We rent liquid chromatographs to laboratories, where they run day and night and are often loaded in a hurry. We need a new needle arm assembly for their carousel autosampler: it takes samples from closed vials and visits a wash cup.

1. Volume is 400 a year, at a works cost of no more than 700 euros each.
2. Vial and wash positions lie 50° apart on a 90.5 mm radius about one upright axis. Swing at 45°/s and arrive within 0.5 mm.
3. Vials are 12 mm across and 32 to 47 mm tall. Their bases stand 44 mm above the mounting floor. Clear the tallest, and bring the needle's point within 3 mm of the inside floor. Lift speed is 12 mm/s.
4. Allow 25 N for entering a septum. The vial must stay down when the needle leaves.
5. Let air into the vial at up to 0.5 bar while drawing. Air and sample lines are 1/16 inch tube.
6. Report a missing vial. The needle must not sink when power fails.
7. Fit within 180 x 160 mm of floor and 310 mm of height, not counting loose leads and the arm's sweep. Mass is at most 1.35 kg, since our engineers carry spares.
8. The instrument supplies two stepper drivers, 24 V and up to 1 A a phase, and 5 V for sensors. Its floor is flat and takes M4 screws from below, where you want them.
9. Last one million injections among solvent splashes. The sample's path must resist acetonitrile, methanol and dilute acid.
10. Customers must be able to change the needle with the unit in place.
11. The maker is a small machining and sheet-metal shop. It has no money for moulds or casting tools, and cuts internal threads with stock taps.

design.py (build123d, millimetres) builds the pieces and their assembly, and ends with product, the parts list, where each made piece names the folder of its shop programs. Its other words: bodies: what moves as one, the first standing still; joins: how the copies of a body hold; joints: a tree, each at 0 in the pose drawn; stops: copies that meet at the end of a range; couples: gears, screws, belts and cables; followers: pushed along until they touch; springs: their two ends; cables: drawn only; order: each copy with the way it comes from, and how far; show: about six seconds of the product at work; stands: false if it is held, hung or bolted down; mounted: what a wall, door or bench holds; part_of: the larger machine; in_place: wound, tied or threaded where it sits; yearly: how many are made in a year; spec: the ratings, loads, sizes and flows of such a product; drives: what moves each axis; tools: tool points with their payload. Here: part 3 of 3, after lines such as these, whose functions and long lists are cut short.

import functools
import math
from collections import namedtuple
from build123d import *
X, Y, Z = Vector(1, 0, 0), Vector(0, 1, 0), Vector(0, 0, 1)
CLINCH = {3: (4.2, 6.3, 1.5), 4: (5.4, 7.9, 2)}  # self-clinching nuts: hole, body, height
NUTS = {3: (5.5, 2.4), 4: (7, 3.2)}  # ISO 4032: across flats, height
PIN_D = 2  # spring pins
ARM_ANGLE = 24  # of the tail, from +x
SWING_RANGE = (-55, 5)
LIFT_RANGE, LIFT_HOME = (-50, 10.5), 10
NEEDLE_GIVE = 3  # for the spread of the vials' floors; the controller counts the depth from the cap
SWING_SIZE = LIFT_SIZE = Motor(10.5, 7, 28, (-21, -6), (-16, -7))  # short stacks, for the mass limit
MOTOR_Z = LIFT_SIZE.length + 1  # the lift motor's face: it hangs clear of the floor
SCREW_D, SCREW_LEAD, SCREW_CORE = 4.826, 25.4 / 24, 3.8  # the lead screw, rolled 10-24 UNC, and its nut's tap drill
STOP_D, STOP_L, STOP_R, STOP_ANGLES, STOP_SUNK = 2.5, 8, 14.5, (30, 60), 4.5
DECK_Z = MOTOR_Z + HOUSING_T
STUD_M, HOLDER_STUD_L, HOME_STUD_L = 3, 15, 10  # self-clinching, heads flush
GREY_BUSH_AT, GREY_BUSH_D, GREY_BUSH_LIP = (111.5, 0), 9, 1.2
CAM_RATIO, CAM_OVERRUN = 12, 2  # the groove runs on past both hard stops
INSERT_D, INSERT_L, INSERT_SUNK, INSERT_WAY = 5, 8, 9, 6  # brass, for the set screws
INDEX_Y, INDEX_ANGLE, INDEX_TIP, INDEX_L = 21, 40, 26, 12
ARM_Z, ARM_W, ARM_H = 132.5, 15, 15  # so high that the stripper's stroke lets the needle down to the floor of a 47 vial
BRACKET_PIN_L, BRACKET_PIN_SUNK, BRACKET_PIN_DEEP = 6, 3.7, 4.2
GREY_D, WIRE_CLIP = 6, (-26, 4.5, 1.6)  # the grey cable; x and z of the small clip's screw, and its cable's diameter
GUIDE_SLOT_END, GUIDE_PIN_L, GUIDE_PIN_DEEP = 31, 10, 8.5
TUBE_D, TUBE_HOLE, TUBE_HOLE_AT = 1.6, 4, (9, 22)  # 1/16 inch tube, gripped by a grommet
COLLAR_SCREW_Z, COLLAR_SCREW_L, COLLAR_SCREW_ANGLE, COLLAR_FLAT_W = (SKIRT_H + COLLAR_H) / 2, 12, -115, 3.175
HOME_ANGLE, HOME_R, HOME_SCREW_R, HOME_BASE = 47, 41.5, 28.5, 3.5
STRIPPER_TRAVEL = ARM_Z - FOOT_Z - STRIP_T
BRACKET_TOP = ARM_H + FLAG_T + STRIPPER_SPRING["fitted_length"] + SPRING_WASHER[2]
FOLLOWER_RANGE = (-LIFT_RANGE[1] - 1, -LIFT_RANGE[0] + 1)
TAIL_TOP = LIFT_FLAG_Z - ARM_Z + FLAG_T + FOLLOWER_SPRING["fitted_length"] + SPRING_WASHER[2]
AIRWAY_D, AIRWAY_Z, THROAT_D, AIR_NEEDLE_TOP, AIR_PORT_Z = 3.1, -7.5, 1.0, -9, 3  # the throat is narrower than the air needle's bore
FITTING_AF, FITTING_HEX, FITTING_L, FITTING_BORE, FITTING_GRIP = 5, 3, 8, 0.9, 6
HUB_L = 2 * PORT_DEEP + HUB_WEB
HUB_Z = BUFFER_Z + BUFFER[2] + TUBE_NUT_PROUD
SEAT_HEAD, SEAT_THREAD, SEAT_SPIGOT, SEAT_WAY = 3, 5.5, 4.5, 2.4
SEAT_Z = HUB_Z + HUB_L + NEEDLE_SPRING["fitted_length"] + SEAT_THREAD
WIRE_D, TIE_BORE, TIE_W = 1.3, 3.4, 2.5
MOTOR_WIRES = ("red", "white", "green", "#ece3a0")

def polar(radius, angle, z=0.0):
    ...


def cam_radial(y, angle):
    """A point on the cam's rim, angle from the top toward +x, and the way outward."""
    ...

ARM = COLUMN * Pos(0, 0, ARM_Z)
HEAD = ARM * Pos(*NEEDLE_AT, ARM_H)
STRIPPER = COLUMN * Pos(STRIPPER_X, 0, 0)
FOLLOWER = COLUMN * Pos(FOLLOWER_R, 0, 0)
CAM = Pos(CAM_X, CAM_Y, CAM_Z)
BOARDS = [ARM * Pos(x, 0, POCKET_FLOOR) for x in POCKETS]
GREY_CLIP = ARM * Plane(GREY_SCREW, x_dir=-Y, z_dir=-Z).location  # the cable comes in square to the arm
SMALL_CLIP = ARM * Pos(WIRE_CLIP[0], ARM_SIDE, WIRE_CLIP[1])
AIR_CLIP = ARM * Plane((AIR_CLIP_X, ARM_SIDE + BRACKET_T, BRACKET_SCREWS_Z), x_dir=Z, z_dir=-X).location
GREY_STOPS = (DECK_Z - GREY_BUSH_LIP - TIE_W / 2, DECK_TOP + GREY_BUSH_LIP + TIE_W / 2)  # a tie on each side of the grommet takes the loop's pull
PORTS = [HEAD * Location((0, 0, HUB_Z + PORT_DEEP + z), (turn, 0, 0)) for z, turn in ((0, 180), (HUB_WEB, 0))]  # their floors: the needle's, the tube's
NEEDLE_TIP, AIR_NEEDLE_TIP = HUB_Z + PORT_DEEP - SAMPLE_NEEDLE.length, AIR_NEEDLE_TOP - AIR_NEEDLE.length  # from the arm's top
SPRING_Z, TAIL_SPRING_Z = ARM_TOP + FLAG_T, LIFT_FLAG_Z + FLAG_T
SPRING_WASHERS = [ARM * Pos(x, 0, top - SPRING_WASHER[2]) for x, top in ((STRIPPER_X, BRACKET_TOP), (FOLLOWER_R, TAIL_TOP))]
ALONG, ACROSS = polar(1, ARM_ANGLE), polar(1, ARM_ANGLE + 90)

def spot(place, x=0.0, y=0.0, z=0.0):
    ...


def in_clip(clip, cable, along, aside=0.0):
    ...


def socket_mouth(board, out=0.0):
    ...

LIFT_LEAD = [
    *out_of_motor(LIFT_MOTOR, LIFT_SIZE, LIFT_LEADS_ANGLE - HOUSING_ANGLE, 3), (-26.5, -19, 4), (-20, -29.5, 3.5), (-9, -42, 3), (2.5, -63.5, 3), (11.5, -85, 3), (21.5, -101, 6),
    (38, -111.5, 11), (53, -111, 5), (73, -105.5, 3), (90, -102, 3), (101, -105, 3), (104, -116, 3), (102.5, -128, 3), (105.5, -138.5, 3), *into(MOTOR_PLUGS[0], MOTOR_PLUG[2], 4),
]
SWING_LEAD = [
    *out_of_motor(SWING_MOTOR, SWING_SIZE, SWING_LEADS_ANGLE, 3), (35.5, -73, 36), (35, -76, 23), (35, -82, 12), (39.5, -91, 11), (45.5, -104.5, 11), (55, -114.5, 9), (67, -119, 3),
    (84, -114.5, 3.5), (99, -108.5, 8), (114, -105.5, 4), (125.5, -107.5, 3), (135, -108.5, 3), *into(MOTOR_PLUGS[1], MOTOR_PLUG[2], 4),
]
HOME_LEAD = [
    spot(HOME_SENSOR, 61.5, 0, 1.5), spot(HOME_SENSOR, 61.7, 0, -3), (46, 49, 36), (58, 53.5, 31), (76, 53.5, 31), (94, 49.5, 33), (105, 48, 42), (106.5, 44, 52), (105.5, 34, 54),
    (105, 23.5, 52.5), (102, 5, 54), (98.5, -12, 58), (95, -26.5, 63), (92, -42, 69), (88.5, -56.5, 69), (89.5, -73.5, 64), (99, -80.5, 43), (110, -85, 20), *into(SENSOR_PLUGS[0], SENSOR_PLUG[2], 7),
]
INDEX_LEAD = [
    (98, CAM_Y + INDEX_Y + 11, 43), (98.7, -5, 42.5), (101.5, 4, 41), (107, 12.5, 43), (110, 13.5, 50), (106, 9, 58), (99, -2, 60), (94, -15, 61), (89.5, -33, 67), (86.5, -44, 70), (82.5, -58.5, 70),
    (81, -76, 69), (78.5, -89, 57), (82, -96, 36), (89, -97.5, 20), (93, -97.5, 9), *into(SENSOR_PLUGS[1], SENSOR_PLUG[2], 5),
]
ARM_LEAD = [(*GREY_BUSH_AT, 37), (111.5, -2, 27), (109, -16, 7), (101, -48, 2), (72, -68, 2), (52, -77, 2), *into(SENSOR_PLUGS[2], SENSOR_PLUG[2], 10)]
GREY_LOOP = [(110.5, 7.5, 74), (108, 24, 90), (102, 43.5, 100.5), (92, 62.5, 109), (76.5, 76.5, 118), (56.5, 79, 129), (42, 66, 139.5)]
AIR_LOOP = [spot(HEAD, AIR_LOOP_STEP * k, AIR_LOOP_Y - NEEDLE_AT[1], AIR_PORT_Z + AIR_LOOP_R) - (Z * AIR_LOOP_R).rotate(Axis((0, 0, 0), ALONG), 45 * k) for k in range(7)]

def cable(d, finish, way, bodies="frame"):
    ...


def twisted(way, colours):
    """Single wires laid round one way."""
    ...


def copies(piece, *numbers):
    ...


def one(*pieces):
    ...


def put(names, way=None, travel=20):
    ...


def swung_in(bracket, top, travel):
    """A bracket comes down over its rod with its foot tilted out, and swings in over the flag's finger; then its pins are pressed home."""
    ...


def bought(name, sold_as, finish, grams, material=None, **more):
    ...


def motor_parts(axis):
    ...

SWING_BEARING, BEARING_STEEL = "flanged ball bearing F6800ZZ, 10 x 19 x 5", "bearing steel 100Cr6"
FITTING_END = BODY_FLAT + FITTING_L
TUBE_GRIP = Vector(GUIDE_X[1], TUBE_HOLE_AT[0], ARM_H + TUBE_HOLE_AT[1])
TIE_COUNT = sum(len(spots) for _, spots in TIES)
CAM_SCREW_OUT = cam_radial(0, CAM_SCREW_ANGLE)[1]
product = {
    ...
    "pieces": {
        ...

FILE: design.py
        **bought("Housing dowel", f"hardened dowel ISO 8734 {STOP_D} x {STOP_L}", "steel", 0.3, BEARING_STEEL),
        **bought("Bracket pin", f"spring pin ISO 8752 {PIN_D} x {BRACKET_PIN_L}", "blackened steel", 0.09, "spring steel"),
        **bought("Guide pin", f"spring pin ISO 8752 {PIN_D} x {GUIDE_PIN_L}", "blackened steel", 0.15, "spring steel"),
        **bought("Index pin", f"spring pin ISO 8752 {PIN_D} x {INDEX_L}", "blackened steel", 0.18, "spring steel"),
        "Insert M4": {"bought": f"INSERT M4x{INSERT_L}"},
        # Screws, plain nuts, the column's nut, the posts, spring rod and tail rod go in with removable thread locker; the cam's set screws have a nylon patch.
        **{f"Cap screw {size}": {"bought": f"ISO4762 {size}", "finish": "stainless steel"} for size in ("M4x12", "M3x6", "M3x10", "M2x8", "M2x4")},
        **{f"Pan screw {size}": {"bought": f"ISO7045 {size}"} for size in ("M3x6", "M2.5x6", "M2.5x8")},
        **{f"Set screw {size}": {"bought": f"ISO4026 {size}", "finish": "stainless steel"} for size in ("M4x10", "M3x12", "M3x4")},
        "Lock nut M3": {"bought": "ISO10511 M3"},
        **{f"Nut M{m}": {"bought": f"ISO4032 M{m}"} for m in NUTS},

        **{f"Clinch nut M{m}": {"bought": f"CLINCH M{m}"} for m in CLINCH},
        "Holder stud": {"bought": f"STUD M{STUD_M}x{HOLDER_STUD_L}"},
        "Sensor stud": {"bought": f"STUD M{STUD_M}x{HOME_STUD_L}"},
    },
    "bodies": {
        "frame": ["Chassis-1"],
        "column": [*one("Column", "Collar", "Swing flag", "Column cap", "Bearing spacer", "Column nut", "Set screw M3x12"), *copies("Swing bearing inner ring", 1, 2), "Cap screw M2x4-3"],
        "arm": [
            *one("Arm", "Arm bush", "Tail bush", "Stripper bush", "Lift nut", "Spring bracket", "Stripper spring", "Tail bracket", "Follower spring"),
            *one("Needle holder", "Air needle", "Air fitting", "Needle spring", "Spring seat", "Needle seal", "Needle buffer", "Needle cap", "Set screw M3x4"),
            *one("Tube guide", "Tube grommet", "Guide pin", "Cap screw M3x6", "Large clip", "Pan screw M2.5x8"),
            *[f"{piece}-{n}" for piece in ("Sensor board", "Board fork", "Board socket", "Board plug", "Cap screw M3x10", "Small clip", "Spring washer") for n in (1, 2)],
            *copies("Cap screw M2x4", 1, 2, 4), *copies("Pan screw M2.5x6", 1, 2, 3, 4, 5, 6), *copies("Bracket pin", 1, 2, 3, 4),
        ],
        "follower": one("Follower rod", "Lift flag", "Tail rod"),
        "stripper": one("Stripper rod", "Stripper foot", "Vial flag", "Spring rod"),
        "needle": [*one("Sample needle", "Needle flange"), *copies("Ferrule", 1, 2), *copies("Tube nut", 1, 2)],
        "lift rotor": ["Lift rotor-1"],
        "cam": [*one("Barrel cam", "Swing rotor", "Cam axle", "Index pin", "Cam bearing inner ring"), *copies("Insert M4", 1, 2), *copies("Set screw M4x10", 1, 2)],
    },
    "joins": [
        # clinched: the sheet flows into an undercut of the shank
        *[[part, "Chassis-1", "press"] for part in (*copies("Clinch nut M4", 1, 2, 3), *copies("Holder stud", 1, 2), "Sensor stud-1")],
        *[[nut, "Side bracket-1", "press"] for nut in copies("Clinch nut M3", 1, 2, 3, 4)],
        # pressed in hot: the acetal flows into the knurl
        *[[insert, "Barrel cam-1", "press"] for insert in copies("Insert M4", 1, 2)],
        # push fits, drawn size on size; the column's flange and nut, a lip and the wall locate the rings
        *[[ring, "Column-1", "press"] for ring in copies("Swing bearing inner ring", 1, 2)],
        ["Cam bearing outer ring-1", "Bearing holder-1", "press"], ["Cam bearing inner ring-1", "Cam axle-1", "press"],
        # with their interference in the sizes
        *[[ring, "Swing housing-1", "press"] for ring in copies("Swing bearing outer ring", 1, 2)],
        *[[pin, "Swing housing-1", "press"] for pin in (*copies("Stop pin", 1, 2), "Housing dowel-1")],
        *[[part, "Arm-1", "press"] for part in (*one("Arm bush", "Tail bush", "Stripper bush"), *copies("Bracket pin", 1, 2, 3, 4))],
        *[[pin, bracket, "press"] for bracket, numbers in (("Spring bracket-1", (1, 2)), ("Tail bracket-1", (3, 4))) for pin in copies("Bracket pin", *numbers)],
        ["Index pin-1", "Barrel cam-1", "press"], ["Guide pin-1", "Arm-1", "press"], ["Column cap-1", "Column-1", "press"],
        # plugs held by their friction locks
        ["Home sensor plug-1", "Home sensor-1", "press"], *[[f"Board plug-{n}", f"Board socket-{n}", "press"] for n in (1, 2)],
        *[[f"{part}-{n}", f"Sensor board-{n}", "solder"] for part in ("Board fork", "Board socket") for n in (1, 2)],
        # the nut closes the ferrule on the needle's sleeve
        ["Ferrule-1", "Sample needle-1", "crimp"],
        # silver-brazed by torch, and passivated afterwards; neither seam meets the sample
        ["Air needle-1", "Needle holder-1", "solder"], ["Stripper foot-1", "Stripper rod-1", "solder"],
    ],
    "joints": [
        {"name": "swing", "type": "hinge", "on": "frame", "moves": "column", "at": [0, 0, DECK_Z], "axis": Z, "range": SWING_RANGE},
        {"name": "lift", "type": "slide", "on": "column", "moves": "arm", "at": [0, 0, ARM_Z], "axis": Z, "range": LIFT_RANGE},
        {"name": "follower", "type": "slide", "on": "arm", "moves": "follower", "at": spot(FOLLOWER, z=ARM_Z + ARM_H / 2), "axis": Z, "range": FOLLOWER_RANGE},
        {"name": "stripper", "type": "slide", "on": "arm", "moves": "stripper", "at": spot(STRIPPER, z=ARM_Z + ARM_H / 2), "axis": Z, "range": [0, STRIPPER_TRAVEL]},
        {"name": "needle", "type": "slide", "on": "arm", "moves": "needle", "at": spot(HEAD, z=HUB_Z + HUB_L / 2), "axis": Z, "range": [0, NEEDLE_GIVE]},
        {"name": "lift rotor", "type": "hinge", "on": "frame", "moves": "lift rotor", "at": [0, 0, MOTOR_Z - LIFT_SIZE.length / 2], "axis": Z},
        {"name": "cam", "type": "hinge", "on": "frame", "moves": "cam", "at": spot(CAM), "axis": -Y},
    ],
    "couples": [
        # the whole swing also turns the nut on the standing screw, and moves the lift by 0.18, which the controller makes good
        {"follows": "lift rotor", "drive": "lift", "ratio": -360 / SCREW_LEAD, "between": ["Lift rotor-1", "Lift nut-1"]},
        {"follows": "cam", "drive": "swing", "ratio": CAM_RATIO, "between": ["Barrel cam-1", "Follower rod-1"]},
    ],
    "followers": [{"joint": "follower", "between": ["Follower rod-1", "Barrel cam-1"], "toward": -1}],
    "stops": [
        {"joint": "swing", "at": SWING_RANGE[1], "between": ["Collar-1", "Stop pin-1"]},
        {"joint": "swing", "at": SWING_RANGE[0], "between": ["Collar-1", "Stop pin-2"]},
        {"joint": "lift", "at": LIFT_RANGE[1], "between": ["Lift nut-1", "Column-1"]},
        {"joint": "lift", "at": LIFT_RANGE[0], "between": ["Arm bush-1", "Collar-1"]},
        {"joint": "stripper", "at": 0, "between": ["Vial flag-1", "Arm-1"]},
        {"joint": "stripper", "at": STRIPPER_TRAVEL, "between": ["Stripper foot-1", "Arm-1"]},
        {"joint": "needle", "at": 0, "between": ["Tube nut-1", "Needle buffer-1"]},
        {"joint": "needle", "at": NEEDLE_GIVE, "between": ["Tube nut-2", "Spring seat-1"]},
    ],
    "springs": [
        {"copy": "Stripper spring-1", "from": ["stripper", spot(STRIPPER, z=SPRING_Z)], "to": ["arm", spot(SPRING_WASHERS[0])]},
        {"copy": "Follower spring-1", "from": ["follower", spot(FOLLOWER, z=TAIL_SPRING_Z)], "to": ["arm", spot(SPRING_WASHERS[1])]},
        {"copy": "Needle spring-1", "from": ["needle", spot(HEAD, z=HUB_Z + HUB_L)], "to": ["arm", spot(HEAD, z=SEAT_Z - SEAT_THREAD)]},
    ],
    # Lead screw, column, follower rod and groove are greased with PTFE grease, NLGI 2; the stripper runs dry, over the vials.
    # The needle's seal gets a film of PFPE grease, which gives off no vapour, and again with each new needle.
    # Swing, at 0.6 A: 0.1 N m at 90 rpm x 12 x 0.5 = 0.6 N m; a half step is 0.075 degrees. The collar's flag finds the turn, the cam's pin the step.
    # Lift, at 0.6 A: 0.086 N m at 680 rpm, 1.06 lead, 0.315 efficiency = 160 N, and 250 N when slow. The screw locks itself.
    # Piercing: 8 N at the sample needle, then 25 N at the air needle; with the stripper's and the follower's springs that makes 2.5 N m on the bush, 84 N on each end.
    # That takes 60 N at a friction of 0.15; with old grease, 0.25, it takes 77 N, and the screw still gives 110.
    "drives": [
        {"joint": "swing", "by": ["Swing motor stator-1", "Swing rotor-1"], "rated": 0.6, "peak": 0.9, "speed": 45, "brake": False},
        {"joint": "lift", "by": ["Lift motor stator-1", "Lift rotor-1"], "rated": 160, "peak": 250, "speed": 12, "brake": False},
    ],
    "tools": [{"on": "Needle holder-1", "at": spot(HEAD, z=NEEDLE_TIP), "payload_kg": 0.05}],
    # Supply, fuses, drivers, guard door and stop line are the host's; its stop line disables both drivers.
    #   24 V chopper drivers: lift motor, 0.6 A a phase, by white plug 1; swing motor, 0.6 A a phase, by white plug 2 (four 24 AWG wires each).
    #   5 V, 60 mA, logic inputs: swing home sensor by blue plug 1 (red, orange, brown), cam index sensor by blue plug 2 (red, purple, black),
    #   lift home and vial boards by blue plug 3 (5 V, ground and two signals, in the grey loop).
    "cables": [
        *twisted(LIFT_LEAD, MOTOR_WIRES),
        *twisted(SWING_LEAD, MOTOR_WIRES),
        *twisted(HOME_LEAD, ("red", "orange", "brown")),
        *twisted(INDEX_LEAD, ("red", "purple", "black")),
        cable(2.6, "black rubber", ARM_LEAD),
        cable(GREY_D, "#9a9c9e plastic", [  # a free loop, 185 long between its grips; over both ranges it bends to about R22
            ARM_LEAD[0], (*GREY_BUSH_AT, GREY_STOPS[1] + TIE_W), *GREY_LOOP, in_clip(GREY_CLIP, GREY_D, -5), in_clip(GREY_CLIP, GREY_D, 4),
        ], ["frame"] * 8 + ["arm"] * 3),
        cable(WIRE_CLIP[2], "black rubber", [in_clip(GREY_CLIP, GREY_D, 3, -1), in_clip(GREY_CLIP, GREY_D, 4, -1), socket_mouth(BOARDS[1], 1), socket_mouth(BOARDS[1])], "arm"),
        cable(WIRE_CLIP[2], "black rubber", [
            in_clip(GREY_CLIP, GREY_D, 3, 1), in_clip(GREY_CLIP, GREY_D, 4, 1), spot(ARM, 49, 9.5, 10.5), spot(ARM, 40, 9, 10.5), spot(ARM, 0, 9, 10),
            in_clip(SMALL_CLIP, WIRE_CLIP[2], 5), in_clip(SMALL_CLIP, WIRE_CLIP[2], -5), spot(ARM, -44, 10.5, 8), spot(ARM, -53.5, 12, 9),
            socket_mouth(BOARDS[0], 1), socket_mouth(BOARDS[0]),
        ], "arm"),
        cable(TUBE_D, "white plastic", [  # air line to the host's pump, 0.8 bore; the clip takes its drag
            *[spot(HEAD, 0, y, AIR_PORT_Z) for y in (FITTING_END - FITTING_GRIP, FITTING_END)], *AIR_LOOP, *[in_clip(AIR_CLIP, TUBE_D, z) for z in (13, 3, -2)],
            spot(ARM, -79.7, 11.5, -2.5), spot(ARM, -77.8, 9.5, -6.3), spot(ARM, -74.5, 6, -8.5), (-58, -29.5, 123.5), (-42, -36, 124), (-24.5, -42, 124),
        ], "arm"),
        cable(TUBE_D, "white plastic", [  # sample tube to the host's valve, FEP, 0.25 bore; both ends of its loop ride on the arm
            spot(PORTS[1]), spot(HEAD, z=SEAT_Z), spot(HEAD, z=SEAT_Z + 15), spot(ARM, -90, 4, 104), spot(ARM, -79, 11, 130), spot(ARM, -52, 16, 137), spot(ARM, -24, 15, 112),
            spot(ARM, -2, 12, 68), spot(ARM, 15, 9.5, 44), spot(ARM, *(TUBE_GRIP - X * 6)), spot(ARM, *(TUBE_GRIP + X * 3)), spot(ARM, *(TUBE_GRIP + (17, 7, 0))),
        ], ["needle"] * 4 + ["arm"] * 8),
    ],
    "order": [
        put(["Chassis-1"]),
        put(copies("Clinch nut M4", 1, 2, 3), Z, 5),
        put(copies("Holder stud", 1, 2), -Y, 20),
        put(["Sensor stud-1"], -Z, 15),
        {"group": "swing bearing", "steps": [
            put(["Swing housing-1"]),
            put([*copies("Stop pin", 1, 2), "Housing dowel-1"], Z),
            put(["Swing bearing outer ring-2", "Swing bearing inner ring-2"], Z),
            {"group": "column", "steps": [put(["Column-1"]), put(["Column cap-1"], Z)]},
            put(["@column"], Z, 40),
            put(["Bearing spacer-1"], -Z, 30),
            put(["Swing bearing outer ring-1", "Swing bearing inner ring-1"], -Z),
            put(["Column nut-1"], -Z),
            put(["Collar-1"], Z, 100),
            put(["Set screw M3x12-1"], polar(1, ARM_ANGLE + COLLAR_SCREW_ANGLE)),
        ]},
        put(["@swing bearing"], -Z, 150),
        put(copies("Cap screw M4x12", 5, 6), Z),
        put(["Home sensor-1"], Z),
        put(["Nut M3-1"], Z),
        put(["Home sensor plug-1"], polar(1, HOME_ANGLE)),
        put(["Swing flag-1"], Z),
        put(["Cap screw M2x4-3"], Z),
        {"group": "cam", "steps": [put(["Barrel cam-1"]), put(copies("Insert M4", 1, 2), CAM_SCREW_OUT), put(["Index pin-1"], cam_radial(0, INDEX_ANGLE)[1])]},
        put(["@cam"], Vector(1, 0, 3).normalized(), 60),
        put(motor_parts("Swing"), -Y, 30),
        put(copies("Cap screw M4x12", 1, 2, 3, 4), -Y, 40),
        {"put": copies("Nut M4", 1, 3), "path": [Y * 25, Z * -20]},
        {"put": copies("Nut M4", 2, 4), "path": [Y * 6, Z * 20]},
        {"group": "outboard bearing", "steps": [
            put(["Bearing holder-1"]), put(one("Cam bearing outer ring", "Cam bearing inner ring"), -Y), put(["Cam axle-1"], -Y),
        ]},
        put(["@outboard bearing"], Y, 40),
        put(copies("Set screw M4x10", 1, 2), CAM_SCREW_OUT, 30),
        put(copies("Lock nut M3", 1, 2), Y),
        {"group": "side", "steps": [
            put(["Side bracket-1"]), put(copies("Clinch nut M3", 1, 2), Y, 5), put(copies("Clinch nut M3", 3, 4), -Y, 5),
            put(["Index sensor-1"], -Z), put(copies("Cap screw M2x8", 1, 2), -Z), put(["Cable grommet-1"], Z),
        ]},
        put(["@side"], X, 30),
        put(copies("Pan screw M3x6", 1, 2), -Y),
        put(copies("Pan screw M3x6", 3, 4), Y),
        *[{"group": f"board {n}", "steps": [put([f"Sensor board-{n}"]), put([f"Board fork-{n}", f"Board socket-{n}"], Z)]} for n in (1, 2)],
        {"group": "stripper", "steps": [put(["Stripper rod-1"]), put(["Stripper foot-1"], -Z)]},
        {"group": "follower", "steps": [put(["Follower rod-1"]), put(["Lift flag-1"], Z), put(["Tail rod-1"], Z)]},
        {"group": "holder", "steps": [put(["Needle holder-1"]), put(["Air needle-1"], -Z), put(["Air fitting-1"], ACROSS)]},
        {"group": "arm", "steps": [
            put(["Arm-1"]),
            put(["Arm bush-1"], -Z),
            put(one("Tail bush", "Stripper bush", "Guide pin"), Z, 25),
            put(["@board 1"], Z), put(["@board 2"], Z),
            put(copies("Cap screw M2x4", 1, 2, 4), Z),
            put(copies("Board plug", 1, 2), ACROSS),
            put(["Tube guide-1"], Z),
            put(["Cap screw M3x6-1"], Z),
            put(["Tube grommet-1"], ALONG, 10),
            put(["@holder"], Z, 40),
            put(["Set screw M3x4-1"], -ALONG),
            put(["@stripper"], -Z, 30),
            put(["Vial flag-1"], Z),
            put(["Spring rod-1"], Z),
            put(["Stripper spring-1"], Z, 95),
            put(["Spring washer-1"], Z),
            swung_in("Spring bracket", BRACKET_TOP, 115),
            put([*copies("Bracket pin", 1, 2), *copies("Pan screw M2.5x6", 1, 2)], ACROSS),
            put(["@follower"], Z, 110),
            put(["Follower spring-1"], Z, 100),
            put(["Spring washer-2"], Z),
            swung_in("Tail bracket", TAIL_TOP, 130),
            put([*copies("Bracket pin", 3, 4), *copies("Pan screw M2.5x6", 3, 4)], ACROSS),
            put(copies("Small clip", 1, 2), ACROSS),
            put(["Pan screw M2.5x6-6", "Pan screw M2.5x8-1"], ACROSS),
        ]},
        put(["@arm"], Z, 60),
        put(["Lift nut-1"], ACROSS),
        put(copies("Cap screw M3x10", 1, 2), ACROSS),
        put(motor_parts("Lift"), -Z, 115),  # its screw is run up through the nut
        put(copies("Motor post", 1, 2), -Z, 50),
        put(["Large clip-1"], -ALONG, 10),
        put(["Pan screw M2.5x6-5"], -ALONG, 10),
        put(["Needle seal-1"], Z),
        {"group": "needle cap", "steps": [put(["Needle cap-1"]), put(["Needle buffer-1"], Z, 40)]},
        {"put": ["@needle cap"], "path": [Z * 12, ALONG * -20]},
        {"group": "sample needle", "steps": [
            put(["Needle flange-1"]), put(["Sample needle-1"], -Z), put(["Ferrule-1"], -Z, 90), put(["Tube nut-1"], -Z, 90), put(["Ferrule-2"], Z), put(["Tube nut-2"], Z),
        ]},
        put(["@sample needle"], Z, 120),  # it comes out again by its tube, once the spring seat is unscrewed
        put(["Needle spring-1"], Z, 60),
        {"put": ["Spring seat-1"], "path": [Z * 13, ALONG * -20]},
        put([*copies("Motor plug", 1, 2), *copies("Sensor plug", 1, 2, 3)], -Y, 30),
        {"put": [*copies("Cable tie", *range(1, TIE_COUNT + 1)), *copies("Stop tie", 1, 2)], "in_place": "tied"},
    ],
    "show": [
        {"move": {"swing": -50, "lift": LIFT_HOME}, "seconds": 1.1},  # home, and over the vial
        {"move": {"lift": -10}, "seconds": 0.5},  # the foot meets the cap
        {"move": {"lift": -14, "stripper": 4, "needle": NEEDLE_GIVE}, "seconds": 0.2},  # the sample needle meets the septum, and backs up to its stop
        {"move": {"lift": -32, "stripper": 22}, "seconds": 0.55},  # it pierces
        {"move": {"lift": -38, "stripper": 28, "needle": 0}, "seconds": 0.3},  # the air needle takes the septum's grip off it
        {"move": {"lift": -40, "stripper": 30}, "seconds": 0.35},  # it draws 2 above the floor of a standard vial
        {"move": {"lift": -10, "stripper": 0}, "seconds": 0.9},  # the stripper holds the vial down
        {"move": {"lift": LIFT_HOME}, "seconds": 0.5},
        {"move": {"swing": 0}, "seconds": 1.1},  # to the wash position
        {"move": {"lift": -20}, "seconds": 0.6},
        {"move": {"lift": 0}, "seconds": 0.5},
    ],
    "spec": {
        "grams": 1350,
        "volts": 24,
        "loads": [{"on": "Air needle-1", "newtons": 25, "way": Z}, {"on": "Sample needle-1", "newtons": 8, "way": Z}],  # piercing a septum
        "work": [
            {"drive": "lift", "by": "motor", "out": "lift", "travel": LIFT_HOME - LIFT_RANGE[0], "newtons": 95, "rated": 160},  # piercing, with the springs and the bush's friction
            {"drive": "swing", "by": "motor", "out": "swing", "travel": SWING_RANGE[1] - SWING_RANGE[0], "newtons": 400, "rated": 600},
        ],
    },
}
